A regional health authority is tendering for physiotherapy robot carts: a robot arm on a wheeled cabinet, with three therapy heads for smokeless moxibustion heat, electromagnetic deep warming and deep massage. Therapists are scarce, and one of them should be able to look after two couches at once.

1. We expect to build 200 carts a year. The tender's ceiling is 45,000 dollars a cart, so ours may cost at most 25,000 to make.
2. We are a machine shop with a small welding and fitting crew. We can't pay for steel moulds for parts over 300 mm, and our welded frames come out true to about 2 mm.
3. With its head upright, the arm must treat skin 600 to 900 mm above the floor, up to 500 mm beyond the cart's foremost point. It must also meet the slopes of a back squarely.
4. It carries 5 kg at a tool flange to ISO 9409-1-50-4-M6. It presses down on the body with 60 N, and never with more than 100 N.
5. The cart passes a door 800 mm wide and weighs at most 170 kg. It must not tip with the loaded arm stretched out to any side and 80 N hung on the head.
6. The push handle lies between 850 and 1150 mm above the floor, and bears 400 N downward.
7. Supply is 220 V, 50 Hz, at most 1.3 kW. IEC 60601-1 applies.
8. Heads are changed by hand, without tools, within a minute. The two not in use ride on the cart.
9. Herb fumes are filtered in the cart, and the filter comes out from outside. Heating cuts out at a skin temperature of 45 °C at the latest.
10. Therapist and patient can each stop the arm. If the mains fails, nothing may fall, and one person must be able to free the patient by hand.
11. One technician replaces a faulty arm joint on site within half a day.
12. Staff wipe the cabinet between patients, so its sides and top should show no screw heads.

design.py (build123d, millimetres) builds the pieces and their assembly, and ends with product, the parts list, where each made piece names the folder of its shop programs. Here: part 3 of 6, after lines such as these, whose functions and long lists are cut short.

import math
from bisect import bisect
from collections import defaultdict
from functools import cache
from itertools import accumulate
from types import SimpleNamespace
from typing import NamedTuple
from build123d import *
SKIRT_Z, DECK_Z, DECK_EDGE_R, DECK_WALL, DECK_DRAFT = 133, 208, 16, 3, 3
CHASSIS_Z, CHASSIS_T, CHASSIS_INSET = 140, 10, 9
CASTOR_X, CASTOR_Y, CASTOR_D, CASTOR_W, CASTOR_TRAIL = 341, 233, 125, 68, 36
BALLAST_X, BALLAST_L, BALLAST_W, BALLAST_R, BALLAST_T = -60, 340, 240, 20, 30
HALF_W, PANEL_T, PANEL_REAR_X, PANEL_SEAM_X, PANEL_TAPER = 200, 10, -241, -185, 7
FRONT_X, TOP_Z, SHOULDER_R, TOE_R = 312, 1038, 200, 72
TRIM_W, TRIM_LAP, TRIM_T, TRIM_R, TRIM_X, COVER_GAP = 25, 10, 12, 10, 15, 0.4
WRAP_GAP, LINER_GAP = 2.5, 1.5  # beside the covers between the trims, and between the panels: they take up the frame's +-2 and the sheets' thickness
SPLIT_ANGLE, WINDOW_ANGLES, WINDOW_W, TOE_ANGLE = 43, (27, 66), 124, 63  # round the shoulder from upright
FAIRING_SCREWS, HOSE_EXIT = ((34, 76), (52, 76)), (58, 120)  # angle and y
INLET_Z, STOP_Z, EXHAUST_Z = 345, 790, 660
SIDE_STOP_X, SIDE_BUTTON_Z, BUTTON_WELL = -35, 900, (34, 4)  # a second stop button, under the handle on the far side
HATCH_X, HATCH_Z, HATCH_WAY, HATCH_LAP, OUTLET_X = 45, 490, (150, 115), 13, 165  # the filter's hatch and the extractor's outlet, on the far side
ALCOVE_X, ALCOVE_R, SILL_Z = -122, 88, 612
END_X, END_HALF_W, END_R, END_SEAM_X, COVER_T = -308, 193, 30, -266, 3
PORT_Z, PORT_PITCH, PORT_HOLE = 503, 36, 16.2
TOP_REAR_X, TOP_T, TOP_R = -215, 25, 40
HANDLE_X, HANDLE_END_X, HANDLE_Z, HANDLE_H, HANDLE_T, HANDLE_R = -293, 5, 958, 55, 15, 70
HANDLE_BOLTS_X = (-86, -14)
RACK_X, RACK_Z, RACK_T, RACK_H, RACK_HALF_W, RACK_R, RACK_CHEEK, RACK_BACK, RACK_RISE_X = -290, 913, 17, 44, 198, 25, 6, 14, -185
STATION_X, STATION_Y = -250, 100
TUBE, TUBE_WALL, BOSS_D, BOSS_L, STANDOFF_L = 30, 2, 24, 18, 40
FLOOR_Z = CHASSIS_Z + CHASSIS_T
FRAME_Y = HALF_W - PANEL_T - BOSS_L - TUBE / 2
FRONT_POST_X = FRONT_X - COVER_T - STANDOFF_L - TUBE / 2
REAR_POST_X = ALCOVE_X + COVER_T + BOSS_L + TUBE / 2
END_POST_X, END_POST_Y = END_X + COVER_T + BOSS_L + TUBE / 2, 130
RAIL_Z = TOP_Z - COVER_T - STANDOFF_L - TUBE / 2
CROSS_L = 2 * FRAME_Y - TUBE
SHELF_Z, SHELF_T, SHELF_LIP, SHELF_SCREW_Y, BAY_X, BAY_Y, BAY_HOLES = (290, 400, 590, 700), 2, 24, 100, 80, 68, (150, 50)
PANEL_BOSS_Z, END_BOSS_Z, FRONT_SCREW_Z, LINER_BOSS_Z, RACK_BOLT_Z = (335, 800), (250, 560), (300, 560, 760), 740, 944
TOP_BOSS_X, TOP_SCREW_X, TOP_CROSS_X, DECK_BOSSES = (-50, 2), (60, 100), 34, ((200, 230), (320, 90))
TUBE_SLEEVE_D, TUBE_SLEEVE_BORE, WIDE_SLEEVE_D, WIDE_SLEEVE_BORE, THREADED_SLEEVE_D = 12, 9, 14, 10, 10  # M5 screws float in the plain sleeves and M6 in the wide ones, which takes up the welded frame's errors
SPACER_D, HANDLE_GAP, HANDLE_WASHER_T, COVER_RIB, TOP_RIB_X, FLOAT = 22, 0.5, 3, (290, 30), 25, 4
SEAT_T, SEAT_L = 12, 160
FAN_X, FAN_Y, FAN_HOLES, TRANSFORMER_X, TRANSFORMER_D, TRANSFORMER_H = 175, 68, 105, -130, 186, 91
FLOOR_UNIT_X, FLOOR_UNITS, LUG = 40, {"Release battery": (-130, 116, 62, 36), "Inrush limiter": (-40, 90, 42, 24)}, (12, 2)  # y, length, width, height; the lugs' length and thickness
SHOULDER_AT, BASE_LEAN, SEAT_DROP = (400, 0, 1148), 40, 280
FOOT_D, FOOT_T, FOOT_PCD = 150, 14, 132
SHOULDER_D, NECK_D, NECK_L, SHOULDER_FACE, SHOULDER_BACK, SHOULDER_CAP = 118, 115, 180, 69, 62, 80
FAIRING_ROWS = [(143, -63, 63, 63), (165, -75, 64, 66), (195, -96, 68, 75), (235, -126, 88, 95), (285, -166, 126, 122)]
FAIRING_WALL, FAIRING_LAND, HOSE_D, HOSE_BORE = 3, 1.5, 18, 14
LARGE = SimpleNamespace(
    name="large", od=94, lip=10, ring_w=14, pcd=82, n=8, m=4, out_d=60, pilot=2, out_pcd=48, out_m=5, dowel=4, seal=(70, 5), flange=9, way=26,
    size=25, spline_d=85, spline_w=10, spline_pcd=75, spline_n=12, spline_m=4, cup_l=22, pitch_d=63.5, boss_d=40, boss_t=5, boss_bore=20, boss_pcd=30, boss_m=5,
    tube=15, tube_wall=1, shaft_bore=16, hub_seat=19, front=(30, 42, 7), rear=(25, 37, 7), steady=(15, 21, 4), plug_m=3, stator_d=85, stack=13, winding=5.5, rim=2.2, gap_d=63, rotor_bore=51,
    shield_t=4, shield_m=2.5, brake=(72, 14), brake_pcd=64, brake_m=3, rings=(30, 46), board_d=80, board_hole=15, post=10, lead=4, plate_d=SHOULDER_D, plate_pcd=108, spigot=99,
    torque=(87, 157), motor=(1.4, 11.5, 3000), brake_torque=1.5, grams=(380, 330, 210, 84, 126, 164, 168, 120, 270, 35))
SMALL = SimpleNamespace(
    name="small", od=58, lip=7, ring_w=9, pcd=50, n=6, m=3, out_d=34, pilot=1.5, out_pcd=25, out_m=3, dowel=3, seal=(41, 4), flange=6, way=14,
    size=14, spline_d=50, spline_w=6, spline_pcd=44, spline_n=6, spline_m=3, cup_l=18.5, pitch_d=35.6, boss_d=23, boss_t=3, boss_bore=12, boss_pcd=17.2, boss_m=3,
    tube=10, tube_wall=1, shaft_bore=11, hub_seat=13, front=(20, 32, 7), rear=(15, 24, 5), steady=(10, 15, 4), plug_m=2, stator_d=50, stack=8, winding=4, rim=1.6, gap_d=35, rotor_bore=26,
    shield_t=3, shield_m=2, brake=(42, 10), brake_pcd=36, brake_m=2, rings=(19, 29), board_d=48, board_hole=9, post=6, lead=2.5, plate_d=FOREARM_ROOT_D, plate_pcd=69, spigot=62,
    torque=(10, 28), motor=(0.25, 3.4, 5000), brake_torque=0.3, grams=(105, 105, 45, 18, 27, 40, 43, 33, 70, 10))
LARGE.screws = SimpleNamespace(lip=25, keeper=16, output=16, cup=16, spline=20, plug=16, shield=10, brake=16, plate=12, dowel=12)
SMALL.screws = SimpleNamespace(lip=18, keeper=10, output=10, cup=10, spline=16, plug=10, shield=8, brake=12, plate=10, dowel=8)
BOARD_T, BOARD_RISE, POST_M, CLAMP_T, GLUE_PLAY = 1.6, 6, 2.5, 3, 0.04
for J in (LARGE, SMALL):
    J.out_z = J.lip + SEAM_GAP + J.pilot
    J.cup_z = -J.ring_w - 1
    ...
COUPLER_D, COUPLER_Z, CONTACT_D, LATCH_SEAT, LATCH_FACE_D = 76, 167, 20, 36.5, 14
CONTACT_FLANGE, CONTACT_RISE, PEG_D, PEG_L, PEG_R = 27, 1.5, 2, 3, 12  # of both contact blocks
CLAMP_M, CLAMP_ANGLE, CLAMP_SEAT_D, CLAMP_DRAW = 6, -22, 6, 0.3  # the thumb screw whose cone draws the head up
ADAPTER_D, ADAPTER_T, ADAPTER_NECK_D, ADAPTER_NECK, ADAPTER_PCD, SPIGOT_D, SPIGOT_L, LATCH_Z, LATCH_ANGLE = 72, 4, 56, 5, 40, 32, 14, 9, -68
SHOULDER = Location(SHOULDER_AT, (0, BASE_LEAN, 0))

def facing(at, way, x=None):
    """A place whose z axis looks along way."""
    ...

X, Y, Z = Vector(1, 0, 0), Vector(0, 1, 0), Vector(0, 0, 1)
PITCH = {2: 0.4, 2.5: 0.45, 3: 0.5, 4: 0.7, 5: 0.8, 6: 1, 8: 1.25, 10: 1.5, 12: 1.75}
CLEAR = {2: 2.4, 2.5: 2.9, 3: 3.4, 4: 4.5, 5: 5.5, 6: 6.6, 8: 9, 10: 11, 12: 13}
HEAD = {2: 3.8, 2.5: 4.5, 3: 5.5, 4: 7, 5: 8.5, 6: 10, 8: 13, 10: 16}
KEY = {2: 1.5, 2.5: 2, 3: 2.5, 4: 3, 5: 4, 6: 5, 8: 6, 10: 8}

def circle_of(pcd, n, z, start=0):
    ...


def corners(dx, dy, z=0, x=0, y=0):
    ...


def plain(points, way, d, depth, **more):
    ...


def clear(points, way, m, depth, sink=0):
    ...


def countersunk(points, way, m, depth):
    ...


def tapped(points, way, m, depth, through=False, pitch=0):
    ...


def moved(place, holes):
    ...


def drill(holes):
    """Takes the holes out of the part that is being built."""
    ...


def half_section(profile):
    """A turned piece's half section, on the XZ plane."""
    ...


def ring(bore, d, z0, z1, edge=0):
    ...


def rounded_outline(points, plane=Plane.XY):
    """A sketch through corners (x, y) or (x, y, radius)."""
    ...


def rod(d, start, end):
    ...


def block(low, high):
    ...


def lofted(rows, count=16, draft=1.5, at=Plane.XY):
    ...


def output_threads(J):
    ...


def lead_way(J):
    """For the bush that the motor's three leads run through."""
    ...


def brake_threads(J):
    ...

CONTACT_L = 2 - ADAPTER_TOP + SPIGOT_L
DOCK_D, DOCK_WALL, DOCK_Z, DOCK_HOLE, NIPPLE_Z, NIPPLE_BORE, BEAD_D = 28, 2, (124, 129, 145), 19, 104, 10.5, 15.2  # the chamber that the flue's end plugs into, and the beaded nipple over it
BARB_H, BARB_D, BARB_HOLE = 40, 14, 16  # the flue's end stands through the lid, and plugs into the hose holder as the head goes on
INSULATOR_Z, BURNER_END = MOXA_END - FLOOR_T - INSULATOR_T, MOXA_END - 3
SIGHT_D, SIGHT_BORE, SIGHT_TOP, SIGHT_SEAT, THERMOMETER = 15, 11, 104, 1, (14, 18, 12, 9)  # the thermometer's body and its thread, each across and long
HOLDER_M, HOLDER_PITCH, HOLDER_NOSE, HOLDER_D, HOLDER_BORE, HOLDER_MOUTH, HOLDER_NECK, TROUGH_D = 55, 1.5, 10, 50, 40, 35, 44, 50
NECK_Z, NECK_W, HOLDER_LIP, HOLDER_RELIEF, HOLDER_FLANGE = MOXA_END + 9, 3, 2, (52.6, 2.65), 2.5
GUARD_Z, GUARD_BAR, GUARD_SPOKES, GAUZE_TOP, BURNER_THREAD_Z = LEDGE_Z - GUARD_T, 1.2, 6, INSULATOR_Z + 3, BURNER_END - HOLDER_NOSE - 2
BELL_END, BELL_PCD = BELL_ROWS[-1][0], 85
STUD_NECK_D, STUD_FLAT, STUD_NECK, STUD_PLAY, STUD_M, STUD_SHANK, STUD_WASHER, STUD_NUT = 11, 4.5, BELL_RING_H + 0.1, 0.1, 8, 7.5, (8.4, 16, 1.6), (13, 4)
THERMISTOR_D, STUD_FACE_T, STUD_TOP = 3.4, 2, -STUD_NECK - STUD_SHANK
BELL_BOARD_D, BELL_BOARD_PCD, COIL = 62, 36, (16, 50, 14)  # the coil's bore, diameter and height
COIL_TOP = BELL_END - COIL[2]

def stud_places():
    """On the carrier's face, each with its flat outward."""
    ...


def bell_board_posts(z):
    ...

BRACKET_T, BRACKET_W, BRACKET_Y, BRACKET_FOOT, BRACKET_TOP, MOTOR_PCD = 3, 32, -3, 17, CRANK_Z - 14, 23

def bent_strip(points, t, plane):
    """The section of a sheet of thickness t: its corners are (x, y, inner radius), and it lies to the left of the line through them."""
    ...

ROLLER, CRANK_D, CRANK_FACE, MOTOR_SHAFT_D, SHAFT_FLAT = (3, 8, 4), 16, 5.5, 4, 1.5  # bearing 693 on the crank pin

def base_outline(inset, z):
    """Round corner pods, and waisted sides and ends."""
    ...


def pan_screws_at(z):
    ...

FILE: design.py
def ballast_holes():
    return plain(corners(BALLAST_L - 80, BALLAST_W - 70, CHASSIS_Z - BALLAST_T, BALLAST_X), Z, CLEAR[10], BALLAST_T)


def make_ballast():
    with BuildPart() as ballast:
        with BuildSketch(Plane.XY.offset(CHASSIS_Z)):
            with Locations((BALLAST_X, 0)):
                RectangleRounded(BALLAST_L, BALLAST_W, BALLAST_R)
        extrude(amount=-BALLAST_T)
        drill(ballast_holes())
    return ballast.part


EARTH_AT = Vector(60, 110, FLOOR_Z)  # masked from the coat


def deck_bosses_at(z):
    return [p for x, y in DECK_BOSSES for p in corners(2 * x, 2 * y, z)]


def deck_screw_holes():
    return plain(deck_bosses_at(CHASSIS_Z), Z, 5 + FLOAT, CHASSIS_T)


def floor_unit_holes(name):
    y, length, *_ = FLOOR_UNITS[name]
    return clear([(FLOOR_UNIT_X + s * (length + LUG[0]) / 2, y, FLOOR_Z + LUG[1]) for s in (-1, 1)], -Z, 4, LUG[1])


def chassis_cut_holes():
    return clear(corners(2 * CASTOR_X, 2 * CASTOR_Y, CHASSIS_Z), Z, 12, CHASSIS_T) + plain([(FAN_X, s * FAN_Y, CHASSIS_Z) for s in (-1, 1)], Z, 114, CHASSIS_T)


def chassis_drilled_holes():
    through = lambda points, m: tapped([Vector(p.X, p.Y, FLOOR_Z) for p in points], -Z, m, CHASSIS_T, through=True)
    fans = [p for s in (-1, 1) for p in corners(FAN_HOLES, FAN_HOLES, 0, FAN_X, s * FAN_Y)]
    lugs = [h.at for name in FLOOR_UNITS for h in floor_unit_holes(name)]
    return through([h.at for h in ballast_holes()], 10) + through(pan_screws_at(0) + [EARTH_AT], 5) + through(fans + lugs, 4) + through([Vector(TRANSFORMER_X, 0)], 8) + deck_screw_holes()


def make_chassis():
    with BuildPart() as chassis:
        extrude(base_outline(CHASSIS_INSET, CHASSIS_Z), amount=CHASSIS_T)
        drill(chassis_cut_holes() + chassis_drilled_holes())
    return chassis.part


# The frame's tubes. Each is drawn along its own z, from 0.
LEAN = math.radians(BASE_LEAN)
SLOPE_DROP = SEAT_DROP + SEAT_T + TUBE / 2
KNEE = (FRONT_POST_X - SHOULDER_AT[0] + SLOPE_DROP * math.sin(LEAN)) / math.cos(LEAN)  # along the slope, where it meets the front post
CREST = (SHOULDER_AT[2] - SLOPE_DROP * math.cos(LEAN) - RAIL_Z) / math.sin(LEAN)  # and the top rail
RAIL_X = REAR_POST_X - TUBE / 2
TUBE_R = 3

def across(heights, way, sleeve=TUBE_SLEEVE_D):
    """Holes through both walls, for welded sleeves that keep the screws from crushing the tube."""
    return plain([Z * z - way * TUBE / 2 for z in heights], way, sleeve + 0.2, TUBE)


def above_floor(*heights):
    return [z - FLOOR_Z for z in heights]


def along_rail(*places):
    return [x - RAIL_X for x in places]


# length on the centre line, mitres at the start and the end, holes by what is welded in them
PLAIN, WIDE, THREADED = "Tube sleeve", "Wide tube sleeve", "Threaded sleeve"
TUBES = {
    "Front post": ((SHOULDER * Pos(KNEE, 0, -SLOPE_DROP)).position.Z - FLOOR_Z, 0, (90 - BASE_LEAN) / 2, {PLAIN: across(above_floor(*PANEL_BOSS_Z), Y), THREADED: across(above_floor(*FRONT_SCREW_Z), X, THREADED_SLEEVE_D)}),
    "Slope rail": (KNEE - CREST, (BASE_LEAN - 90) / 2, BASE_LEAN / 2, {}),
    "Top rail": ((SHOULDER * Pos(CREST, 0, -SLOPE_DROP)).position.X - RAIL_X, 0, BASE_LEAN / 2,
                 {PLAIN: across(along_rail(*TOP_BOSS_X, *TOP_SCREW_X), X), WIDE: across(along_rail(*HANDLE_BOLTS_X), Y, WIDE_SLEEVE_D)}),
    "Rear post": (RAIL_Z - TUBE / 2 - FLOOR_Z, 0, 0, {PLAIN: across(above_floor(*PANEL_BOSS_Z), Y) + across(above_floor(LINER_BOSS_Z), X), WIDE: across(above_floor(RACK_BOLT_Z), X, WIDE_SLEEVE_D)}),
    "End post": (SILL_Z - COVER_T - FLOOR_Z, 0, 0, {PLAIN: across(above_floor(*END_BOSS_Z), X)}),
    "Sill tube": (2 * END_POST_Y - TUBE, 0, 0, {}),
    "Cross tube": (CROSS_L, 0, 0, {THREADED: across([CROSS_L / 2 - SHELF_SCREW_Y, CROSS_L / 2 + SHELF_SCREW_Y], X, THREADED_SLEEVE_D)}),
}


def tube_holes(name):
    return [h for holes in TUBES[name][3].values() for h in holes]


@cache
def make_tube(name):
    (length, start, end, _), holes = TUBES[name], tube_holes(name)
    with BuildPart() as tube:
        with BuildSketch(Plane.XY.offset(-TUBE)):
            RectangleRounded(TUBE, TUBE, TUBE_R)
            RectangleRounded(TUBE - 2 * TUBE_WALL, TUBE - 2 * TUBE_WALL, TUBE_R - TUBE_WALL, mode=Mode.SUBTRACT)
        extrude(amount=length + 2 * TUBE)
        split(bisect_by=Plane(Location((0, 0, 0), (0, -start, 0))), keep=Keep.TOP)
        split(bisect_by=Plane(Location((0, 0, length), (0, -end, 0))), keep=Keep.BOTTOM)
        if holes:
            drill(holes)
    return tube.part


HANDLE_SPACER_L, RACK_SPACER_L = BOSS_L + PANEL_T + HANDLE_GAP, BOSS_L + COVER_T


def spacer_profile(length):
    return [(CLEAR[6], 0), (SPACER_D, 0, 0.3), (SPACER_D, length, 0.3), (CLEAR[6], length)]


@cache
def make_spacer(length):  # reaches through a cover, so that the handle and the rack are clamped to the frame
    with BuildPart() as spacer:
        revolve(half_section(spacer_profile(length)))
    return spacer.part


@cache
def make_cover_rib():  # glued on edge behind a cover
    with BuildPart() as rib:
        Box(*COVER_RIB, COVER_T, align=(Align.CENTER, Align.MIN, Align.CENTER))
    return rib.part


SEAT_HOSE = Vector(35, HOSE_EXIT[1], 0)


def seat_cut_holes():
    return plain([(0, 0, 0)], -Z, 50, SEAT_T) + plain([SEAT_HOSE], -Z, HOSE_D + 10, SEAT_T)


def seat_drilled_holes():
    return tapped(circle_of(FOOT_PCD, 4, 0, 45), -Z, 8, SEAT_T, through=True) + plain(circle_of(FOOT_PCD, 2, 0, 90), -Z, 5.98, SEAT_T, ream=True)


SEAT_PLATE = (SEAT_L, 2 * FRAME_Y + TUBE - 12, 6)


def make_arm_seat():
    with BuildPart() as seat:
        with BuildSketch():
            RectangleRounded(*SEAT_PLATE)
        extrude(amount=-SEAT_T)
        drill(seat_cut_holes() + seat_drilled_holes())
    return seat.part


SHELF_X, SHELF_HALF_W, SHELF_RELIEF = (REAR_POST_X - TUBE / 2, FRONT_POST_X + TUBE / 2), CROSS_L / 2 - 3, 12
SHELF_WAYS, SHELF_WAY = (-52, 218), (220, 28)  # slots for cables and air


def bay_holes(side):
    return clear(corners(*BAY_HOLES, 0, BAY_X, side * BAY_Y), Z, 4, SHELF_T)


def shelf_screw_holes():
    return clear([(SHELF_X[1] + SHELF_T, s * SHELF_SCREW_Y, -TUBE / 2) for s in (-1, 1)], -X, 4, SHELF_T)


@cache
def make_shelf():
    (x0, x1), w, t = SHELF_X, SHELF_HALF_W, SHELF_T
    with BuildPart() as shelf:
        extrude(bent_strip([(-w, SHELF_LIP), (-w, 0, t), (w, 0, t), (w, SHELF_LIP)], t, Plane.YZ.offset(x0)), amount=x1 - x0 - SHELF_RELIEF, dir=X)
        extrude(bent_strip([(x1 - SHELF_RELIEF, 0), (x1, 0, t), (x1, -SHELF_LIP)], t, Plane.XZ), amount=w - SHELF_RELIEF, both=True)
        with BuildSketch():
            with Locations(*[(x, 0) for x in SHELF_WAYS]):
                SlotOverall(*SHELF_WAY, rotation=90)
        extrude(amount=t, mode=Mode.SUBTRACT)
        drill(bay_holes(-1) + bay_holes(1) + shelf_screw_holes())
    return shelf.part


@cache
def make_slot_edging():
    with BuildPart() as edging:
        for wider, z, height in ((-0.1, -2, SHELF_T + 2), (5, SHELF_T, 1)):
            with BuildSketch(Plane.XY.offset(z)):
                SlotOverall(*[side + wider for side in SHELF_WAY], rotation=90)
                SlotOverall(*[side - 2 for side in SHELF_WAY], rotation=90, mode=Mode.SUBTRACT)
            extrude(amount=height)
    return edging.part


def boss_profile(length):
    return [(0, 0), (BOSS_D, 0), (BOSS_D, length, 0.5), (0, length)]


def boss_holes(length):
    return tapped([(0, 0, length)], -Z, 5, BOSS_L, through=length == BOSS_L)


DECK_BOSS_L = DECK_Z - DECK_WALL - FLOOR_Z


@cache
def make_boss(length):  # glued behind a cover, so that no screw shows
    with BuildPart() as boss:
        revolve(half_section(boss_profile(length)))
        drill(boss_holes(length))
    return boss.part


def side_plane(y):
    return Plane.XZ.offset(-y)


def flank(inset):
    """The corners of the cabinet's side, from the bottom round the front."""
    return [(FRONT_X - inset, DECK_Z + inset, TOE_R - inset), (FRONT_X - inset, TOP_Z - inset, SHOULDER_R - inset)]


def panel_corners():
    return [(PANEL_REAR_X, DECK_Z + TRIM_W), *flank(TRIM_W), (ALCOVE_X, TOP_Z - TRIM_W), (ALCOVE_X, SILL_Z, ALCOVE_R), (PANEL_REAR_X, SILL_Z)]


def panel_holes(side):
    return plain([(x, side * HALF_W, RAIL_Z) for x in HANDLE_BOLTS_X], -Y * side, SPACER_D + 1, PANEL_T)


TAPER_R = ((PANEL_SEAM_X - PANEL_REAR_X) ** 2 + PANEL_TAPER ** 2) / (2 * PANEL_TAPER)
PANEL_GROOVE = (1.5, 0.8)


HATCH_AT = facing((HATCH_X, HALF_W, HATCH_Z), Y)  # z looks out of the far side


def hatch_outline(wider):
    with BuildSketch(Plane(HATCH_AT)) as outline:
        RectangleRounded(*[side + 2 * wider for side in HATCH_WAY], 6 + wider)
    return outline.sketch


def hatch_holes():
    return moved(HATCH_AT, countersunk(corners(HATCH_WAY[0] - 20, HATCH_WAY[1] + HATCH_LAP), -Z, 3, COVER_T))


def hatch_pilots():
    """For M3 inserts."""
    return plain([h.at - Y * COVER_T for h in hatch_holes()], -Y, 4, PANEL_T - COVER_T)


def side_button_holes():
    return plain([(SIDE_STOP_X, HALF_W, SIDE_BUTTON_Z)], -Y, STOP_HOLE, PANEL_T, sink_d=BUTTON_WELL[0], sink=BUTTON_WELL[1])


def outlet_hole():
    return plain([(OUTLET_X, HALF_W, HATCH_Z)], -Y, STOP_HOLE, PANEL_T)


def make_filter_hatch():
    with BuildPart() as hatch:
        extrude(hatch_outline(HATCH_LAP - COVER_GAP), amount=COVER_T, dir=-Y)
        drill(hatch_holes())
    return hatch.part


FILM_LAP, FILM_T = 8, 0.25


def make_hatch_film():  # stuck over the hatch, its screws and its seam
    with BuildPart() as film:
        extrude(hatch_outline(HATCH_LAP + FILM_LAP), amount=FILM_T, dir=Y)
    return film.part


def make_side_panel(side):
    with BuildPart() as panel:
        extrude(rounded_outline(panel_corners(), side_plane(-HALF_W)), amount=PANEL_T, dir=Y)
        with BuildSketch(Plane.XY.offset(DECK_Z)):  # the rear edge curves in to the end cover, from a fine seam
            with Locations((PANEL_SEAM_X, -HALF_W)):
                Rectangle(80, 2 * PANEL_T, align=(Align.MAX, Align.CENTER))
                with Locations((0, TAPER_R)):
                    Circle(TAPER_R, mode=Mode.SUBTRACT)
                Rectangle(PANEL_GROOVE[0], 2 * PANEL_GROOVE[1])
        extrude(amount=SILL_Z, mode=Mode.SUBTRACT)
        drill(panel_holes(-1))
        if side > 0:
            mirror(about=Plane.XZ, mode=Mode.REPLACE)
            extrude(hatch_outline(HATCH_LAP), amount=COVER_T, dir=-Y, mode=Mode.SUBTRACT)
            extrude(hatch_outline(0), amount=PANEL_T, dir=-Y, mode=Mode.SUBTRACT)
            drill(hatch_pilots() + side_button_holes() + outlet_hole())
    return panel.part


def trim_corners():
    wide = TRIM_W + TRIM_LAP
    return [(PANEL_REAR_X, DECK_Z), *flank(0), (TRIM_X, TOP_Z), (TRIM_X, TOP_Z - wide), *flank(wide)[::-1], (PANEL_REAR_X, DECK_Z + wide)]


def make_edge_trim(side):
    with BuildPart() as trim:
        extrude(rounded_outline(trim_corners(), side_plane(PANEL_T - HALF_W)), amount=TRIM_T, dir=Y)
        outer = rounded_outline([(PANEL_REAR_X - 9, DECK_Z), *flank(0), (PANEL_REAR_X - 9, TOP_Z)], side_plane(PANEL_T - HALF_W)).wire()
        fillet([e for e in trim.edges() if outer.distance_to(e @ 0.5) < 0.01], TRIM_R)
        if side > 0:
            mirror(about=Plane.XZ, mode=Mode.REPLACE)
    return trim.part


WRAP_HALF_W = HALF_W - PANEL_T - TRIM_T - WRAP_GAP
CURVE_AT = Vector(FRONT_X - SHOULDER_R, 0, TOP_Z - SHOULDER_R)
SPLIT_GAP = 0.1  # degrees to each side of the seam between the two covers


def outward(angle):
    return Z.rotate(Axis.Y, angle)


def on_curve(angle, y=0, r=SHOULDER_R):
    return CURVE_AT + outward(angle) * r + Y * y


def sector(angles, half_w, r0=SHOULDER_R - COVER_T, r1=SHOULDER_R):
    """A piece of the shoulder's curve."""
    a = angles[0]
    face = Face(Wire.make_polygon([on_curve(a, -half_w, r0), on_curve(a, half_w, r0), on_curve(a, half_w, r1), on_curve(a, -half_w, r1)]))
    return Solid.revolve(face, angles[1] - a, Axis(CURVE_AT, Y))


def window():
    return sector(WINDOW_ANGLES, WINDOW_W / 2, SHOULDER_R - 9, SHOULDER_R + 9)


def fairing_pilots(k):
    """For M3 inserts."""
    angle, y = FAIRING_SCREWS[k]
    return plain([on_curve(angle, s * y, SHOULDER_R + 1) for s in (-1, 1)], -outward(angle), 4, COVER_T + 2)


def make_shoulder_cover():
    with BuildPart() as cover:
        add(block((TRIM_X + COVER_GAP, -WRAP_HALF_W, TOP_Z - COVER_T), (CURVE_AT.X, WRAP_HALF_W, TOP_Z)))
        add(sector((0, SPLIT_ANGLE - SPLIT_GAP), WRAP_HALF_W))
        add(window(), mode=Mode.SUBTRACT)
        drill(fairing_pilots(0))
    return cover.part


INLET_CUT, STOP_HOLE, EXHAUST = (27.5, 47.5), 22.3, (40, 14, 7, 6)  # C14 inlet; exhaust slots: pitch and count across and up
EXHAUST_SLOT, EXHAUST_RIBS = (28, 5), 48  # a rib so far above and below their middle


def front_cover_holes():
    return plain([(FRONT_X, s * FRAME_Y, z) for z in FRONT_SCREW_Z for s in (-1, 1)], -X, 5 + FLOAT, COVER_T)


def front_cutouts():
    """The inlet's, the stop button's and the exhaust's openings, over (y, z)."""
    with BuildSketch(Plane.YZ.offset(FRONT_X)) as cutouts:
        with Locations((0, INLET_Z)):
            Rectangle(*INLET_CUT)
        with Locations((0, STOP_Z)):
            Circle(STOP_HOLE / 2)
        with Locations((0, EXHAUST_Z)), GridLocations(*EXHAUST):
            SlotOverall(*EXHAUST_SLOT)
    return cutouts.sketch


HOSE_WAY_D = 25  # for its grommet


def hose_hole():
    return plain([on_curve(*HOSE_EXIT, SHOULDER_R + 1)], -outward(HOSE_EXIT[0]), HOSE_WAY_D, COVER_T + 3)


def make_front_cover():
    toe = Vector(FRONT_X - TOE_R, 0, DECK_Z + TOE_R)
    with BuildPart() as cover:
        add(sector((SPLIT_ANGLE + SPLIT_GAP, 90), WRAP_HALF_W))
        add(block((FRONT_X - COVER_T, -WRAP_HALF_W, toe.Z), (FRONT_X, WRAP_HALF_W, CURVE_AT.Z)))
        revolve(cover.faces().sort_by(Axis.Z)[0], Axis(toe, Y), TOE_ANGLE)
        add(window(), mode=Mode.SUBTRACT)
        extrude(front_cutouts(), amount=COVER_T, dir=-X, mode=Mode.SUBTRACT)
        drill(front_cover_holes() + fairing_pilots(1) + hose_hole())
    return cover.part


def fairing_holes(side):
    return [h for angle, y in FAIRING_SCREWS for h in plain([on_curve(angle, side * y, SHOULDER_R + 50)], -outward(angle), 4, 51, sink_d=7, sink=45)]


def fairing_skin(wall=0, start=0):
    """The outside of both fairings, or a surface so far inside it."""
    rows = [(max(s, start), w0 + wall, w1 - wall, half - wall, 2 + (s - FAIRING_ROWS[0][0]) / 350) for s, w0, w1, half in FAIRING_ROWS]
    return lofted(rows, 10, 0, Plane(SHOULDER * Plane((0, 0, 0), -Z, -Y).location))


def make_fairing(side):
    with BuildPart() as room:
        add(fairing_skin(FAIRING_WALL + 1, FAIRING_ROWS[0][0] + FAIRING_WALL))
        add([rod(12, on_curve(a, -y, 150), on_curve(a, -y, 260)) for a, y in FAIRING_SCREWS], mode=Mode.SUBTRACT)
    with BuildPart() as cabinet:
        extrude(rounded_outline([(0, 600), (FRONT_X, 600), (FRONT_X, TOP_Z, SHOULDER_R), (0, TOP_Z)], side_plane(0)), amount=HALF_W, both=True)
    lift = outward(BASE_LEAN) * FAIRING_LAND
    with BuildPart() as fairing:
        add(fairing_skin())
        add(Pos(lift) * cabinet.part, mode=Mode.SUBTRACT)
        add([Solid.extrude(f, -lift) for f in fairing.faces() if f.geom_type != GeomType.BSPLINE and f.normal_at().dot(lift) < 0])  # the foot ends in a land, not a feather
        add(block((0, -200, 800), (500, -0.2, 1200)), mode=Mode.INTERSECT)
        add([room.part, SHOULDER * rod(SHOULDER_D + 3, (0, 0, -130), (0, 0, -300))], mode=Mode.SUBTRACT)
        drill(fairing_holes(-1))
        if side > 0:
            mirror(about=Plane.XZ, mode=Mode.REPLACE)
    return fairing.part


def make_fairing_plug(side, k):  # silicone cord 7.5 thick, pressed in over the screw's head and cut flush; drawn as its hole squeezes it
    angle, y = FAIRING_SCREWS[k]
    with BuildPart() as plug:
        add(rod(7.08, on_curve(angle, -y, SHOULDER_R + 8.3), on_curve(angle, -y, SHOULDER_R + 50)))
        add(fairing_skin(), mode=Mode.INTERSECT)
        if side > 0:
            mirror(about=Plane.XZ, mode=Mode.REPLACE)
    return plug.part


END_Z, LEG_X = DECK_Z + 0.5, PANEL_REAR_X - 1
DOT_D, DOT_PITCH, DOTS, DOT_OFFSET = 2.5, 7, 11, 8


def ports_at(y):
    return [Vector(END_SEAM_X, y, PORT_Z + k * PORT_PITCH) for k in (-1, 0, 1)]


def dots(side):
    return plain([(END_SEAM_X + side * DOT_OFFSET, -END_HALF_W, END_Z + 8 + k * DOT_PITCH) for k in range(DOTS)], Y, DOT_D, COVER_T)


def end_cover_line():
    return [(LEG_X, END_HALF_W), (END_X, END_HALF_W, END_R - COVER_T), (END_X, -END_HALF_W, END_R - COVER_T), (END_SEAM_X - COVER_GAP, -END_HALF_W)]


def make_end_cover():
    with BuildPart() as cover:
        extrude(bent_strip(end_cover_line(), COVER_T, Plane.XY.offset(END_Z)), amount=SILL_Z - END_Z, dir=Z)
        drill(plain(ports_at(-END_HALF_W), Y, PORT_HOLE, COVER_T) + dots(-1))
    return cover.part


def make_port_strip():
    with BuildPart() as strip:
        add(block((END_SEAM_X + COVER_GAP, -END_HALF_W, END_Z), (LEG_X, COVER_T - END_HALF_W, SILL_Z)))
        drill(plain(ports_at(-END_HALF_W), Y, PORT_HOLE, COVER_T) + dots(1))
    return strip.part


def make_port_backing():
    with BuildPart() as backing:
        add(block((END_X + END_R, COVER_T - END_HALF_W, END_Z + 92), (LEG_X - 4, 2 * COVER_T - END_HALF_W, SILL_Z - 10)))
        drill(plain(ports_at(COVER_T - END_HALF_W), Y, PORT_HOLE, COVER_T))
    return backing.part


LINER_HALF_W, LINER_END_X, LINER_TOP, LEAD_WAY_Z = HALF_W - PANEL_T - LINER_GAP, END_X + COVER_T + COVER_GAP, TOP_Z - TOP_T - COVER_GAP, 985


LINER_LINE, LEAD_WAY_D = [(ALCOVE_X, LINER_TOP), (ALCOVE_X, SILL_Z, ALCOVE_R), (LINER_END_X, SILL_Z)], 20


def liner_holes():
    return plain([(ALCOVE_X, s * FRAME_Y, RACK_BOLT_Z) for s in (-1, 1)], X, SPACER_D + 1.5, COVER_T) + plain([(ALCOVE_X, 0, LEAD_WAY_Z)], X, LEAD_WAY_D, COVER_T)


def make_alcove_liner():
    with BuildPart() as liner:
        extrude(bent_strip(LINER_LINE, COVER_T, Plane.XZ), amount=LINER_HALF_W, both=True)
        fillet(liner.edges().filter_by(Axis.Z).group_by(Axis.X)[0], END_R - COVER_T)
        drill(liner_holes())
    return liner.part


def top_plate_corners():
    return [(TRIM_X - COVER_GAP, -LINER_HALF_W), (TRIM_X - COVER_GAP, LINER_HALF_W), (TOP_REAR_X, LINER_HALF_W, TOP_R), (TOP_REAR_X, -LINER_HALF_W, TOP_R)]


def make_top_plate():
    with BuildPart() as plate:
        extrude(rounded_outline(top_plate_corners(), Plane.XY.offset(TOP_Z)), amount=TOP_T, dir=-Z)
        fillet(plate.faces().sort_by(Axis.Z)[-1].edges().sort_by(Axis.X)[:-1], TRIM_R)
    return plate.part


HANDLE_Y, HANDLE_EDGE, HANDLE_TOE = HALF_W + HANDLE_GAP + HANDLE_T, 3, 12


def handle_holes():
    return [h for s in (-1, 1) for h in tapped([(x, s * (HALF_W + HANDLE_GAP), RAIL_Z) for x in HANDLE_BOLTS_X], Y * s, 6, 10.5)]


def make_handle():
    inner = HANDLE_R - HANDLE_T
    line = [(HANDLE_END_X, HANDLE_Y), (HANDLE_X, HANDLE_Y, inner), (HANDLE_X, -HANDLE_Y, inner), (HANDLE_END_X, -HANDLE_Y)]
    with BuildPart() as handle:
        extrude(bent_strip(line, HANDLE_T, Plane.XY.offset(HANDLE_Z)), amount=HANDLE_H, dir=Z)
        fillet([e for e in handle.edges() if abs((e @ 0).Z - (e @ 1).Z) < 0.01 and e.center().X < HANDLE_END_X - 1], HANDLE_EDGE)
        with BuildSketch(Plane.XZ):  # the lower corner of each end is rounded
            with Locations((HANDLE_END_X - HANDLE_TOE, HANDLE_Z + HANDLE_TOE)):
                Rectangle(HANDLE_TOE + 1, HANDLE_TOE + 1, align=(Align.MIN, Align.MAX))
                Circle(HANDLE_TOE, mode=Mode.SUBTRACT)
        extrude(amount=HANDLE_Y + 1, both=True, mode=Mode.SUBTRACT)
        drill(handle_holes())
    return handle.part


RACK_LIP, RACK_SEAT, RACK_CORNER = 4, 2, 10.5
STATION_CUTS = ((ADAPTER_D + 1, RACK_LIP, 60), (ADAPTER_D + 0.6, RACK_SEAT, 0), (ADAPTER_NECK_D + 1, 0, 60))  # width, floor and run: a head slides in by its neck and drops into the seat
RACK_LEADS = [(STATION_X + 25, -STATION_Y - 68), (STATION_X + 8, STATION_Y - 80)]


def rack_corners():
    return [(ALCOVE_X, -RACK_HALF_W), (ALCOVE_X, RACK_HALF_W), (RACK_X, RACK_HALF_W, RACK_R), (RACK_X, -RACK_HALF_W, RACK_R)]


def rack_well():
    x, y = ALCOVE_X - RACK_BACK, RACK_HALF_W - RACK_CHEEK
    return [(x, -y, RACK_CORNER), (x, y, RACK_CORNER), (RACK_X - 30, y), (RACK_X - 30, -y)]


def rack_threads():
    return tapped([(ALCOVE_X, s * FRAME_Y, RACK_BOLT_Z) for s in (-1, 1)], -X, 6, RACK_BACK, through=True)


def rack_lead_holes():
    return plain([(x, y, RACK_Z + RACK_T) for x, y in RACK_LEADS], -Z, 8, RACK_T)


def station(side, d, z, run):
    with BuildSketch(Plane.XY.offset(RACK_Z + z)) as cut:
        with Locations((STATION_X - run / 2, side * STATION_Y)):
            SlotCenterToCenter(run, d) if run else Circle(d / 2)
    return cut.sketch


def make_head_rack():
    with BuildPart() as rack:
        extrude(rounded_outline(rack_corners(), Plane.XY.offset(RACK_Z)), amount=RACK_H, dir=Z)
        extrude(rounded_outline(rack_well(), Plane.XY.offset(RACK_Z + RACK_T)), amount=RACK_H, dir=Z, mode=Mode.SUBTRACT)
        cheek = [(RACK_X + RACK_R, RACK_Z + RACK_T), (RACK_RISE_X, RACK_Z + RACK_H), (RACK_X - 1, RACK_Z + RACK_H), (RACK_X - 1, RACK_Z + RACK_T)]
        extrude(rounded_outline(cheek, Plane.XZ), amount=RACK_HALF_W + 1, both=True, mode=Mode.SUBTRACT)
        for cut in STATION_CUTS:
            for side in (-1, 1):
                extrude(station(side, *cut), amount=RACK_T, mode=Mode.SUBTRACT)
        drill(rack_threads() + rack_lead_holes())
    return rack.part


POWER_BOARD = (170, 90)
POWER_SOCKETS = {"supply": (66, 0), "computer": (56, -36), "controller": (38, -36), "safety unit": (20, -36), "arm bus": (-6, -36), "controller bus": (-32, -36), "probe": (-56, -36),
                 "extractor": (56, 36), "near fan": (38, 36), "far fan": (22, 36), "battery": (-10, 36)}


def make_power_board():
    with BuildPart() as board:
        with BuildSketch():
            RectangleRounded(*POWER_BOARD, 3)
            with GridLocations(*BAY_HOLES, 2, 2):
                Circle(2.15, mode=Mode.SUBTRACT)
        extrude(amount=BOARD_T)
    return board.part


# ======== Bought parts, drawn to their outside sizes
def hexagon(af, z, height):
    with BuildPart() as prism:
        with BuildSketch(Plane.XY.offset(z)):
            RegularPolygon(af / 2, 6, major_radius=False)
        extrude(amount=height)
    return prism.part


@cache
def make_screw(standard, m, length):
    head, key = {"SEMS": ([(3 * m, 0), (3 * m, 1), (HEAD.get(m), 1), (HEAD.get(m), m + 1), (0, m + 1)], KEY.get(m)),
                 "ISO4762": ([(HEAD.get(m), 0), (HEAD.get(m), m), (0, m)], KEY.get(m)), "ISO7380": ([(1.9 * m, 0), (1.9 * m, 0.1 * m), (1.6 * m, 0.3 * m), (0.85 * m, 0.55 * m), (0, 0.55 * m)], KEY.get(m - 1)),
                 "ISO10642": ([(2.24 * m, 0), (0, 0)], KEY.get(m - 1, 1.3)), "TAPPING": ([(5.6, 0), (5.6, 1.2), (4, 2.2), (0, 2.2)], 2)}[standard]
    with BuildPart() as screw:
        revolve(half_section([(0, -length), (m, -length), (m, -0.62 * m * (standard == "ISO10642")), *head]))
        add(hexagon(key, head[-1][1], -0.45 * m), mode=Mode.SUBTRACT)
    return screw.part


@cache
def make_round(bore, d, length, edge=0):
    """A pin, spacer, washer, bush or plain unit, from z = 0."""
    with BuildPart() as piece:
        revolve(half_section(ring(bore, d, 0, length, edge)))
    return piece.part


@cache
def make_insert(m, length):
    with BuildPart() as insert:
        revolve(half_section(ring(m, m + 1, -length, 0)))
    return insert.part


def make_set_screw(m, length):
    with BuildPart() as screw:
        revolve(half_section([(0, 0), (m, 0), (m, -length, 0.35), (0, -length)]))
        add(hexagon(m / 2, 0, -2), mode=Mode.SUBTRACT)
    return screw.part


@cache
def make_nut(m, af, height):
    with BuildPart() as nut:
        add(hexagon(af, 0, height))
        Hole(m / 2)
    return nut.part


STANDOFF_AF = {2.5: 5, 4: 7}
FRONT_STANDOFF = (5, 16)  # the front cover's: inner thread, and width across flats, which can't slip into the cover's wide holes


def standoff_threads(m, length, inner=0):
    return [{"male": True, "d": m, "pitch": PITCH[m], "from": [0, 0, 0], "to": [0, 0, -6]}, {"male": False, "d": inner or m, "pitch": PITCH[inner or m], "from": [0, 0, length], "to": [0, 0, length - min(length - 0.8, 9)]}]


@cache
def make_standoff(m, length, inner=0, af=0):
    with BuildPart() as standoff:
        add([hexagon(af or STANDOFF_AF[m], 0, length), rod(m, (0, 0, 0), (0, 0, -6))])
        drill(plain([(0, 0, length)], -Z, inner or m, min(length - 0.8, 9)))
    return standoff.part


@cache
def make_flanged(flange_d, height, d, length, bore=0, recess=0):
    """A panel socket, button or gland: the flange stands on z = 0, the body points to -z."""
    with BuildPart() as piece:
        revolve(half_section([(bore, -length), (d, -length), (d, 0), (flange_d, 0), (flange_d, height, 0.5), *([(recess, height), (recess, height - 1.5), (bore, height - 1.5)] if recess else [(bore, height)])]))
    return piece.part


WHEEL_AT, TYRE_W, HOOD_W, HUB_DISC_D = Vector(CASTOR_TRAIL, 0, CASTOR_D / 2), 20, 24, 106


@cache
def make_castor_stem():
    with BuildPart() as stem:
        revolve(half_section([(0, 100), (12, 100), (12, CHASSIS_Z + 25, 1), (0, CHASSIS_Z + 25)]))
        add(hexagon(32, SKIRT_Z + 1, CHASSIS_Z - SKIRT_Z - 1))
    return stem.part


@cache
def make_castor_body():
    with BuildPart() as body:
        add(rod(CASTOR_D - 12, WHEEL_AT - Y * HOOD_W / 2, WHEEL_AT + Y * HOOD_W / 2))
        add(rod(40, (0, 0, 86), (0, 0, SKIRT_Z + 0.7)))
        add([rod(CASTOR_D + 2, WHEEL_AT + Y * s * HOOD_W / 2, WHEEL_AT + Y * s * 40) for s in (-1, 1)], mode=Mode.SUBTRACT)
        add([rod(12.4, (0, 0, 99.7), (0, 0, CHASSIS_Z)), rod(10.4, WHEEL_AT - Y * 20, WHEEL_AT + Y * 20)], mode=Mode.SUBTRACT)
    return body.part


@cache
def make_castor_pedal():  # it locks wheel and swivel; drawn released, and without its travel
    with BuildPart() as pedal:
        extrude(rounded_outline([(CASTOR_TRAIL + a, CASTOR_D / 2 + b) for a, b in ((8, 40), (8, 63), (36, 57), (52, 40), (58, 29), (76, 28), (76, 23), (57, 20), (58, -5), (40, -5))], Plane.XZ), amount=HOOD_W / 2 - 0.5, both=True)
        add(rod(CASTOR_D - 12, WHEEL_AT - Y * 20, WHEEL_AT + Y * 20), mode=Mode.SUBTRACT)
    return pedal.part


@cache
def make_castor_wheels():
    out, d = CASTOR_W / 2 - 1, CASTOR_D
    side = [(10, out - TYRE_W), (d - 6, out - TYRE_W), (d, out - TYRE_W + 5), (d, out - 5), (d - 6, out), (HUB_DISC_D, out), (HUB_DISC_D, out - 2), (0, out - 2)]
    with BuildPart() as wheels:
        revolve(half_section([(a, -z) for a, z in side[::-1]] + side))
    return wheels.part


@cache
def make_castor_hub_disc():
    out, d = CASTOR_W / 2 - 1, HUB_DISC_D
    with BuildPart() as disc:
        revolve(half_section([(0, out - 2), (d, out - 2), (d, out + 1, 1), (0, out + 1)]))
    return disc.part


PORT_FOOT, FILTER, OUTLET_D = 90, (130, 105, 95), 20


def unit_threads():
    return tapped(corners(*BAY_HOLES), Z, 4, 6)


@cache
def make_unit(length, width, height, port=0):
    """A cased unit on a shelf, with its terminals at +x. The one with a hose port has its filter's drawer and its outlet at +y."""
    with BuildPart() as unit:
        Box(length, width, height, align=(Align.CENTER, Align.CENTER, Align.MIN))
        fillet(unit.edges().filter_by(Axis.Z), 3)
        with Locations((length / 2, 0, height)):
            Box(30, width - 20, height, mode=Mode.SUBTRACT)
        with BuildSketch(Plane.XY.offset(height)):
            with GridLocations(14, 1, 8, 1):
                SlotOverall(width - 40, 5, rotation=90)
        extrude(amount=-2, mode=Mode.SUBTRACT)
        if port:
            add([block((length / 2 - 15, -12, PORT_FOOT), (SHELF_WAYS[1] - BAY_X + 12, 12, PORT_FOOT + 24)), rod(port, (SHELF_WAYS[1] - BAY_X, 0, PORT_FOOT + 24), (SHELF_WAYS[1] - BAY_X, 0, PORT_FOOT + 44))])
            x, z = HATCH_X - BAY_X, HATCH_Z - SHELF_Z[1] - SHELF_T
            add(rod(OUTLET_D, (OUTLET_X - BAY_X, width / 2, z), (OUTLET_X - BAY_X, width / 2 + 8, z)))
            add(block((x - FILTER[0] / 2 - 0.3, width / 2 - FILTER[1], z - FILTER[2] / 2), (x + FILTER[0] / 2 + 0.3, width / 2, z + FILTER[2] / 2 + 0.6)), mode=Mode.SUBTRACT)
        drill(unit_threads())
    return unit.part


def make_filter():
    length, depth, height = FILTER
    with BuildPart() as cassette:
        add([block((-length / 2, -depth, -height / 2), (length / 2, 0, height / 2)), block((-25, 0, -3), (25, 8, 3))])
    return cassette.part


def make_floor_unit(name):
    y, length, width, height = FLOOR_UNITS[name]
    with BuildPart() as unit:
        with Locations((FLOOR_UNIT_X, y, FLOOR_Z)):
            Box(length, width, height, align=(Align.CENTER, Align.CENTER, Align.MIN))
            fillet(unit.edges().filter_by(Axis.Z), 3)
            Box(length + 2 * LUG[0], 20, LUG[1], align=(Align.CENTER, Align.CENTER, Align.MIN))
        drill(floor_unit_holes(name))
    return unit.part


def make_transformer():
    with BuildPart() as toroid:
        revolve(half_section([(9, TRANSFORMER_H), (130, TRANSFORMER_H), (130, TRANSFORMER_H - 2), (TRANSFORMER_D, TRANSFORMER_H - 2, 14), (TRANSFORMER_D, 0, 14), (9, 0)]))
    return toroid.part


FAN_H, GUARD_WIRE = 25, 1.6


def fan_holes():
    return plain(corners(FAN_HOLES, FAN_HOLES, FAN_H), -Z, 4.3, FAN_H)


@cache
def make_fan_guard():
    with BuildPart() as guard:
        with BuildSketch():
            for r in range(57, 10, -9):
                Circle(r)
                Circle(r - GUARD_WIRE, mode=Mode.SUBTRACT)
            with PolarLocations(0, 2, 45, 180):
                Rectangle(FAN_HOLES * math.sqrt(2), GUARD_WIRE)
            with GridLocations(FAN_HOLES, FAN_HOLES, 2, 2):
                Circle(4.5)
                Circle(2.25, mode=Mode.SUBTRACT)
        extrude(amount=GUARD_WIRE)
    return guard.part


def make_grommet(hole, panel):
    bore, flange, neck, back = hole - 3, hole + 4, hole - 0.1, -panel
    with BuildPart() as grommet:
        revolve(half_section([(bore, 2, 0.6), (flange, 2, 0.8), (flange, 0), (neck, 0), (neck, back), (hole + 1, back), (neck - 1, back - 5), (bore, back - 5, 0.4)]))
    return grommet.part


@cache
def make_fan_frame():
    with BuildPart() as frame:
        with BuildSketch():
            RectangleRounded(120, 120, 6)
            Circle(57.8, mode=Mode.SUBTRACT)
        extrude(amount=FAN_H)
        with BuildSketch(Plane.XY.offset(21.6)):
            Circle(21)
            Rectangle(117, 5)
            Rectangle(5, 117)
        extrude(amount=3.4)
        drill(fan_holes())
    return frame.part


@cache
def make_fan_rotor():
    with BuildPart() as rotor:
        add(rod(42, (0, 0, 2), (0, 0, 21.6)))
        with PolarLocations(37, 7), Locations(Location((0, 0, 11), (32, 0, 0))):
            Box(36, 26, 1.2)
    return rotor.part


def make_mains_inlet():
    w, h = INLET_CUT
    with BuildPart() as inlet:
        add([block((-15.5, -25.75, 0), (15.5, 25.75, 3)), block((0.1 - w / 2, 0.1 - h / 2, -26), (w / 2 - 0.1, h / 2 - 0.1, 0)), block((-w / 2 - 0.5, -8, -COVER_T - 3), (w / 2 + 0.5, 8, -COVER_T))])
        add([block((-12, -21.5, -13), (12, -5.5, 3)), block((-10.5, 7, -6), (10.5, 21, 3))], mode=Mode.SUBTRACT)
    return inlet.part


def make_mains_rocker():
    with BuildPart() as rocker:
        extrude(rounded_outline([(-9.8, -2), (9.8, -2), (9.8, 7), (0, 4.5), (-9.8, 4.5)], Plane.XZ.offset(-14)), amount=6.8, both=True)
    return rocker.part


@cache
def make_stop_body():
    with BuildPart() as body:
        revolve(half_section([(0, -45), (22, -45), (22, 0), (30, 0), (30, 11, 0.5), (18.2, 11), (18.2, 1), (0, 1)]))
    return body.part


@cache
def make_stop_head():
    with BuildPart() as head:
        revolve(half_section([(0, 6), (18, 6), (18, 20), (40, 20, 1), (40, 32), (30, 39), (0, 39)]))
    return head.part


def make_latch_body():
    with BuildPart() as body:
        add([hexagon(10, 0, 5), rod(8, (0, 0, 0), (0, 0, SPIGOT_D / 2 + 0.3 - LATCH_SEAT))])
        Hole(2.03)
    return body.part


def make_latch_pin():
    with BuildPart() as pin:
        revolve(half_section([(0, SPIGOT_D / 2 - 3.7 - LATCH_SEAT), (3.97, SPIGOT_D / 2 - 3.7 - LATCH_SEAT, 0.4), (3.97, 5), (10, 5), (10, 13), (15, 15), (15, 21, 1.5), (0, 21)]))
    return pin.part


CLAMP_POINT = (SPIGOT_D - CLAMP_SEAT_D - COUPLER_D) / 2 + CLAMP_DRAW  # where the screw's cone would end, from the coupler's skin
CLAMP_TIP, CLAMP_DOG, CLAMP_HEAD, CLAMP_NECK = 2.5, 4.7, (16, 5), 14  # the neck holds the head clear of the sleeve, which would bridge the force sensor


def make_thumb_screw():  # its knurl is left off
    d, h = CLAMP_HEAD
    with BuildPart() as screw:
        revolve(half_section([(0, CLAMP_POINT + CLAMP_TIP / 2), (CLAMP_TIP, CLAMP_POINT + CLAMP_TIP / 2), (CLAMP_DOG, CLAMP_POINT + CLAMP_DOG / 2), (CLAMP_DOG, CLAMP_POINT + 4), (CLAMP_M, CLAMP_POINT + 4.6),
                              (CLAMP_M, 3), (d / 2, 3), (d / 2, CLAMP_NECK), (d, CLAMP_NECK, 0.5), (d, CLAMP_NECK + h, 0.5), (0, CLAMP_NECK + h)]))
    return screw.part

@cache
def make_contact_block():
    """Its flange stands on z = 0, with the contacts on top and the peg under it."""
    with BuildPart() as insert:
        revolve(half_section([(0, -CONTACT_L), (CONTACT_D, -CONTACT_L, 0.5), (CONTACT_D, 0), (CONTACT_FLANGE, 0), (CONTACT_FLANGE, CONTACT_RISE, 0.3), (0, CONTACT_RISE)]))
        add(rod(PEG_D, (PEG_R, 0, 0), (PEG_R, 0, -PEG_L)))
    return insert.part


MOTOR_HEAD, MOTOR_D, MOTOR_TOP = (25, 14), 24, 66  # width and thickness of the bevel head; the motor stands above it


def massage_motor_threads():
    return tapped(circle_of(MOTOR_PCD, 4, -BRACKET_T, 45), -Z, 3, 6)


def make_massage_motor():
    half, back, axis = MOTOR_HEAD[0] / 2, -BRACKET_T - MOTOR_HEAD[1], -8.5
    with BuildPart() as motor:
        add([block((-half, -half, back), (half, 15, -BRACKET_T)), rod(MOTOR_D, (0, 15, axis), (0, MOTOR_TOP, axis)), rod(8, (0, 0, -BRACKET_T), (0, 0, -0.2))])
        drill(massage_motor_threads() + plain([(0, 0, 0)], -Z, MOTOR_SHAFT_D + 0.1, 12.2))
    return motor.part


def make_massage_motor_shaft():
    with BuildPart() as shaft:
        add(rod(MOTOR_SHAFT_D - 0.02, (0, 0, -12), (0, 0, CRANK_FACE)))
        add(block((-5, -5, 0), (-SHAFT_FLAT, 5, CRANK_FACE)), mode=Mode.SUBTRACT)
    return shaft.part


PLUG_L, PLUG_NOSE = 12, 6


@cache
def make_lead_socket():
    with BuildPart() as socket:
        revolve(half_section([(0, -8), (12, -8), (12, 0), (14, 0), (14, 1, 0.3), (8, 1), (8, -PLUG_NOSE), (0, -PLUG_NOSE)]))
    return socket.part


@cache
def make_lead_plug():
    with BuildPart() as plug:
        revolve(half_section([(0, -PLUG_NOSE), (7.94, -PLUG_NOSE, 0.3), (7.94, 1), (11, 1), (11, PLUG_L - 3), (7, PLUG_L), (0, PLUG_L)]))
    return plug.part


EARTH_WASHER_T, EARTH_RING_T, EARTH_BARREL = 0.6, 0.8, Vector(0, -17.8, 2.5)


def make_earth_terminal():
    with BuildPart() as terminal:
        add([rod(9.5, (0, 0, 0), Z * EARTH_RING_T), block((-2, -9, 0), (2, 0, EARTH_RING_T)), rod(4.9, EARTH_BARREL + Y * 10.5, EARTH_BARREL)])
        Hole(2.65)
    return terminal.part


SOLDER_TAG_HOLE = 8.4  # screw hole
SOLDER_TAG_RING = 14  # ring's outside diameter
SOLDER_TAG_T = 0.5  # sheet thickness
SOLDER_TAG_BEND = 8.5  # from the screw to the bend
SOLDER_TAG_TAIL = 5.5  # from the bend to the tail's end
SOLDER_TAG_WIDE = 3.5  # tail width
SOLDER_TAG_EYE = 1.6  # wire eye
SOLDER_TAG_ANGLE = 0  # the tail's rise from flat


def on_studs(height):
    """So far above each stud's shoulder, with x along the studs' circle."""
    return [facing(at.position - Z * (STUD_NECK + height), -Z, Z.cross(at.position).normalized()) for at in stud_places()]


def coil_threads():
    return tapped(bell_board_posts(COIL_TOP), Z, POST_M, 7.5)


def make_coil():
    with BuildPart() as coil:
        revolve(half_section(ring(*COIL[:2], COIL_TOP, BELL_END, 1)))
        drill(coil_threads())
    return coil.part


@cache
def make_solder_tag_tag():
    with BuildPart() as tag:
        Cylinder(SOLDER_TAG_RING / 2, SOLDER_TAG_T, align=(Align.CENTER, Align.CENTER, Align.MIN))
        with Locations((SOLDER_TAG_BEND / 2, 0, SOLDER_TAG_T / 2)):
            Box(SOLDER_TAG_BEND, SOLDER_TAG_WIDE, SOLDER_TAG_T)
        with Locations(Location((SOLDER_TAG_BEND, 0, SOLDER_TAG_T / 2), (90, 0, 0))):
            Cylinder(SOLDER_TAG_T / 2, SOLDER_TAG_WIDE)  # rounds the bend
        with Locations(Location((SOLDER_TAG_BEND, 0, SOLDER_TAG_T / 2), (0, -SOLDER_TAG_ANGLE, 0))):
            with Locations(((SOLDER_TAG_TAIL - SOLDER_TAG_WIDE / 2) / 2, 0, 0)):
                Box(SOLDER_TAG_TAIL - SOLDER_TAG_WIDE / 2, SOLDER_TAG_WIDE, SOLDER_TAG_T)
            with Locations((SOLDER_TAG_TAIL - SOLDER_TAG_WIDE / 2, 0, 0)):
                Cylinder(SOLDER_TAG_WIDE / 2, SOLDER_TAG_T)
                Cylinder(SOLDER_TAG_EYE / 2, 3 * SOLDER_TAG_T, mode=Mode.SUBTRACT)
        Cylinder(SOLDER_TAG_HOLE / 2, 3 * SOLDER_TAG_T, mode=Mode.SUBTRACT)
    return tag.part


def make_thermometer():
    d, length, m, nose = THERMOMETER
    with BuildPart() as thermometer:
        revolve(half_section([(0, -length), (d, -length, 1), (d, 0), (m, 0), (m, nose), (m - 4, nose), (m - 4, nose - 1), (0, nose - 1)]))
    return thermometer.part


def make_flue_grommet():
    """Its thin lip is stretched on the flue, and gives 2 mm to each side; the funnel under it leads the flue in."""
    lip, back = BARB_D - 0.5, -DOCK_WALL
    with BuildPart() as grommet:
        revolve(half_section([(DOCK_HOLE + 1, 2), (DOCK_HOLE + 5, 2, 0.6), (DOCK_HOLE + 5, 0), (DOCK_HOLE, 0), (DOCK_HOLE, back), (DOCK_HOLE + 2, back), (DOCK_HOLE + 1, back - 1.5),
                              (lip + 1.6, back - 4), (lip, back - 4), (lip, back - 3), (DOCK_HOLE - 2, back - 0.5), (DOCK_HOLE - 2, 0)]))
    return grommet.part


HOSE_END_L, HOSE_CLAMP_W, HOSE_CLAMP_AT = 22, 7, 3  # so much of each end of the hose is drawn as a piece


@cache
def make_hose_clamp():
    bore, band = HOSE_D - 0.5, 0.6
    with BuildPart() as clamp:
        with BuildSketch():
            Circle(bore / 2 + band)
            with Locations((bore / 2 + 1.5, 0)):
                RectangleRounded(4, 6, 1)
                RectangleRounded(4 - 2 * band, 6 - 2 * band, 1 - band, mode=Mode.SUBTRACT)
            Circle(bore / 2, mode=Mode.SUBTRACT)
        extrude(amount=HOSE_CLAMP_W)
    return clamp.part


def make_depth_camera():
    with BuildPart() as camera:
        Box(14, 40, 10, align=(Align.CENTER, Align.CENTER, Align.MAX))
        drill(plain([(0, y, 0) for y in (-12, 0, 12)], -Z, 6, 1))
    return camera.part


# ======== The kinds of pieces
PIECES = {}
WHITE, GREY, PALE, BLACK = "#ececec paint", "#a9a9ab paint", "#d9d9d9 plastic", "black plastic"
ALUMINIUM, STEEL, FRAME_PAINT = "aluminium 6061-T6", "mild steel S235", "dark grey paint"


def made(material, finish, *names):
    for name in names:
        PIECES[name] = {"folder": name.lower().replace(" ", "_"), "material": material, "finish": finish}


def bought(name, what, material, finish, grams, holes=(), male=()):
    threads = [{"male": False, "d": h.tap, "pitch": h.pitch, "from": list(h.at), "to": list(h.at + h.way * h.tap_depth)} for h in holes]
    threads += [{"male": True, "d": d, "pitch": pitch, "from": [0, 0, z0], "to": [0, 0, z1]} for d, pitch, z0, z1 in male]
    PIECES[name] = {"bought": what, "material": material, "finish": finish, "grams": grams, **({"threads": threads} if threads else {})}


def panel_nut(d, pitch, grams):
    bought(f"Panel nut M{d}", f"panel nut M{d}x{pitch}", "brass", "nickel", grams, tapped([(0, 0, 0)], Z, d, 3, through=True, pitch=pitch))


made("aluminium A356", WHITE, "Shoulder housing", "Upper arm", "Elbow housing", "Forearm", "Wrist housing")
made(ALUMINIUM, WHITE, "Foot", "Large face plate", "Small face plate", "Handle")
made("PC-ABS V0", "#ececec plastic", "Shoulder cap", "Elbow cap", "Tool sleeve", "Bell shell", "Probe shell")
made("PC V0", "#ececec plastic", "Moxa lid", "Moxa shell")
made("PA12", WHITE, "Upper arm root cover", "Upper arm elbow cover", "Forearm cap", "Wrist cap", "Wrist side cover", "Keypad", "Probe nose", "Hose holder")
made("resin", WHITE, "Near fairing", "Far fairing")
made(ALUMINIUM, "aluminium", "Tool flange", "Head rack", "Rack spacer", "Handle spacer", "Herb holder")
made(ALUMINIUM, "polished aluminium", "Coupler")
made(ALUMINIUM, "black anodised aluminium", "Head adapter")
made("PTFE", "white plastic", "Insulator")
made("stainless steel 304", "stainless steel", "Burner cup", "Flue tube", "Sight tube", "Heater guard", "Motor bracket")
made("stainless steel 303", "stainless steel", "Crank")
made("stainless steel 420", "stainless steel", "Plunger")
made("stainless steel 316", "polished stainless steel", "Bell ring", "Stud")
made("PC", "white plastic", "Stud carrier")
made("silicone", "black rubber", "Moxa cup")
made("silicone", "#d9d9d9 rubber", "Massage tip")
made("silicone", "#ececec rubber", "Near fairing plug 1", "Near fairing plug 2", "Far fairing plug 1", "Far fairing plug 2")
made(STEEL, FRAME_PAINT, "Chassis", "Arm seat", "Ballast", *TUBES)
made("galvanised steel DX51D", "zinc steel", "Shelf")
made("ABS V0", WHITE, "Base cover", "Near side panel", "Far side panel", "Filter hatch", "End cover", "Port strip")  # the cabinet is the mains circuits' fire enclosure
made("ABS V0", GREY, "Belly pan", "Near edge trim", "Far edge trim", "Shoulder cover", "Front cover", "Alcove liner", "Top plate")
made("ABS V0", "white plastic", "Cover boss", "Deck boss", "Shoulder boss", "Cover rib", "Port backing")
made("FR4", "green", "Power board", "Tool board", "Bell board")
PIECES["Stud"]["threads"] = [{"male": True, "d": STUD_M, "pitch": 1, "from": [0, 0, STUD_TOP], "to": [0, 0, -STUD_NECK - STUD_WASHER[2]]}]
for name, male, z0, z1 in (("Burner cup", False, BURNER_END, BURNER_THREAD_Z), ("Herb holder", True, BURNER_END - HOLDER_RELIEF[1], BURNER_END - HOLDER_NOSE)):
    PIECES[name]["threads"] = [{"male": male, "d": HOLDER_M, "pitch": HOLDER_PITCH, "from": [0, 0, z0], "to": [0, 0, z1]}]

for J in (LARGE, SMALL):
    size, grams = J.name.capitalize(), iter(J.grams)
    made(ALUMINIUM, "aluminium", *[f"{size} {part}" for part in ("gear housing", "motor housing", "end shield", "encoder hub")])
    made("stainless steel 303", "stainless steel", f"{size} rotor shaft", f"{size} cup clamp")
    made("stainless steel 304", "stainless steel", f"{size} cable tube")
    made("FR4", "green", f"{size} drive board")
    bearing = f"crossed roller bearing {J.boss_bore}x{J.od}x{J.ring_w}, bolted rings, made to order for the reducer"
    reducer = f"high-torque strain wave reducer, cup component set size {J.size}, 100:1, {J.torque[0]} N m, hollow wave generator, boss bored {J.boss_bore} for M{J.boss_m} screws and two dowels"
    motor = f"frameless motor {J.stator_d}x{J.stack}, 48 V {J.motor[1]} A {J.motor[0]} N m at {J.motor[2]} rpm"
    brake = f"thin hollow-shaft spring-applied brake {J.brake[0]}x{J.brake[1]}, 24 V 6 W {J.brake_torque} N m"
    bought(f"{size} bearing outer ring", bearing, "bearing steel", "steel", next(grams))
    bought(f"{size} bearing inner ring", bearing, "bearing steel", "steel", next(grams), output_threads(J))
    for part in ("circular spline", "flexspline", "wave generator"):
        bought(f"{size} {part}", reducer, "alloy steel", "steel", next(grams))
    bought(f"{size} stator stack", motor, "electrical steel", "dark grey steel", next(grams))
    bought(f"{size} stator windings", motor, "copper", "copper", next(grams))
    bought(f"{size} rotor", motor, "steel", "nickel", next(grams))
    bought(f"{size} brake magnet", brake, "steel", "blackened steel", next(grams), brake_threads(J))
    bought(f"{size} brake disc", brake, "steel", "steel", next(grams))
    bought(f"{size} lead bush", f"nylon insulating sleeve {J.lead + 0.3}x{lead_way(J).d}x{lead_way(J).depth}", "PA6", "white plastic", 0.05 if J is SMALL else 0.07)
    bought(f"{size} output seal", f"shaft seal {J.out_d}x{J.seal[0]}x{J.seal[1]} NBR", "rubber NBR", "black rubber", J.out_d // 10)
    bought(f"{size} motor encoder ring", f"magnetic encoder ring {J.rings[1]} mm, 32 pole pairs", "stainless steel", "dark grey steel", J.rings[1] // 4)
    bought(f"{size} output encoder ring", f"magnetic encoder ring {J.rings[0]} mm, absolute", "stainless steel", "dark grey steel", J.rings[0] // 5)
    bought(f"{size} cup dowel", f"hardened dowel pin {J.dowel} m6 x {J.screws.dowel}, steel, ISO 8734", "steel", "steel", 0.4 if J is SMALL else 1.2)
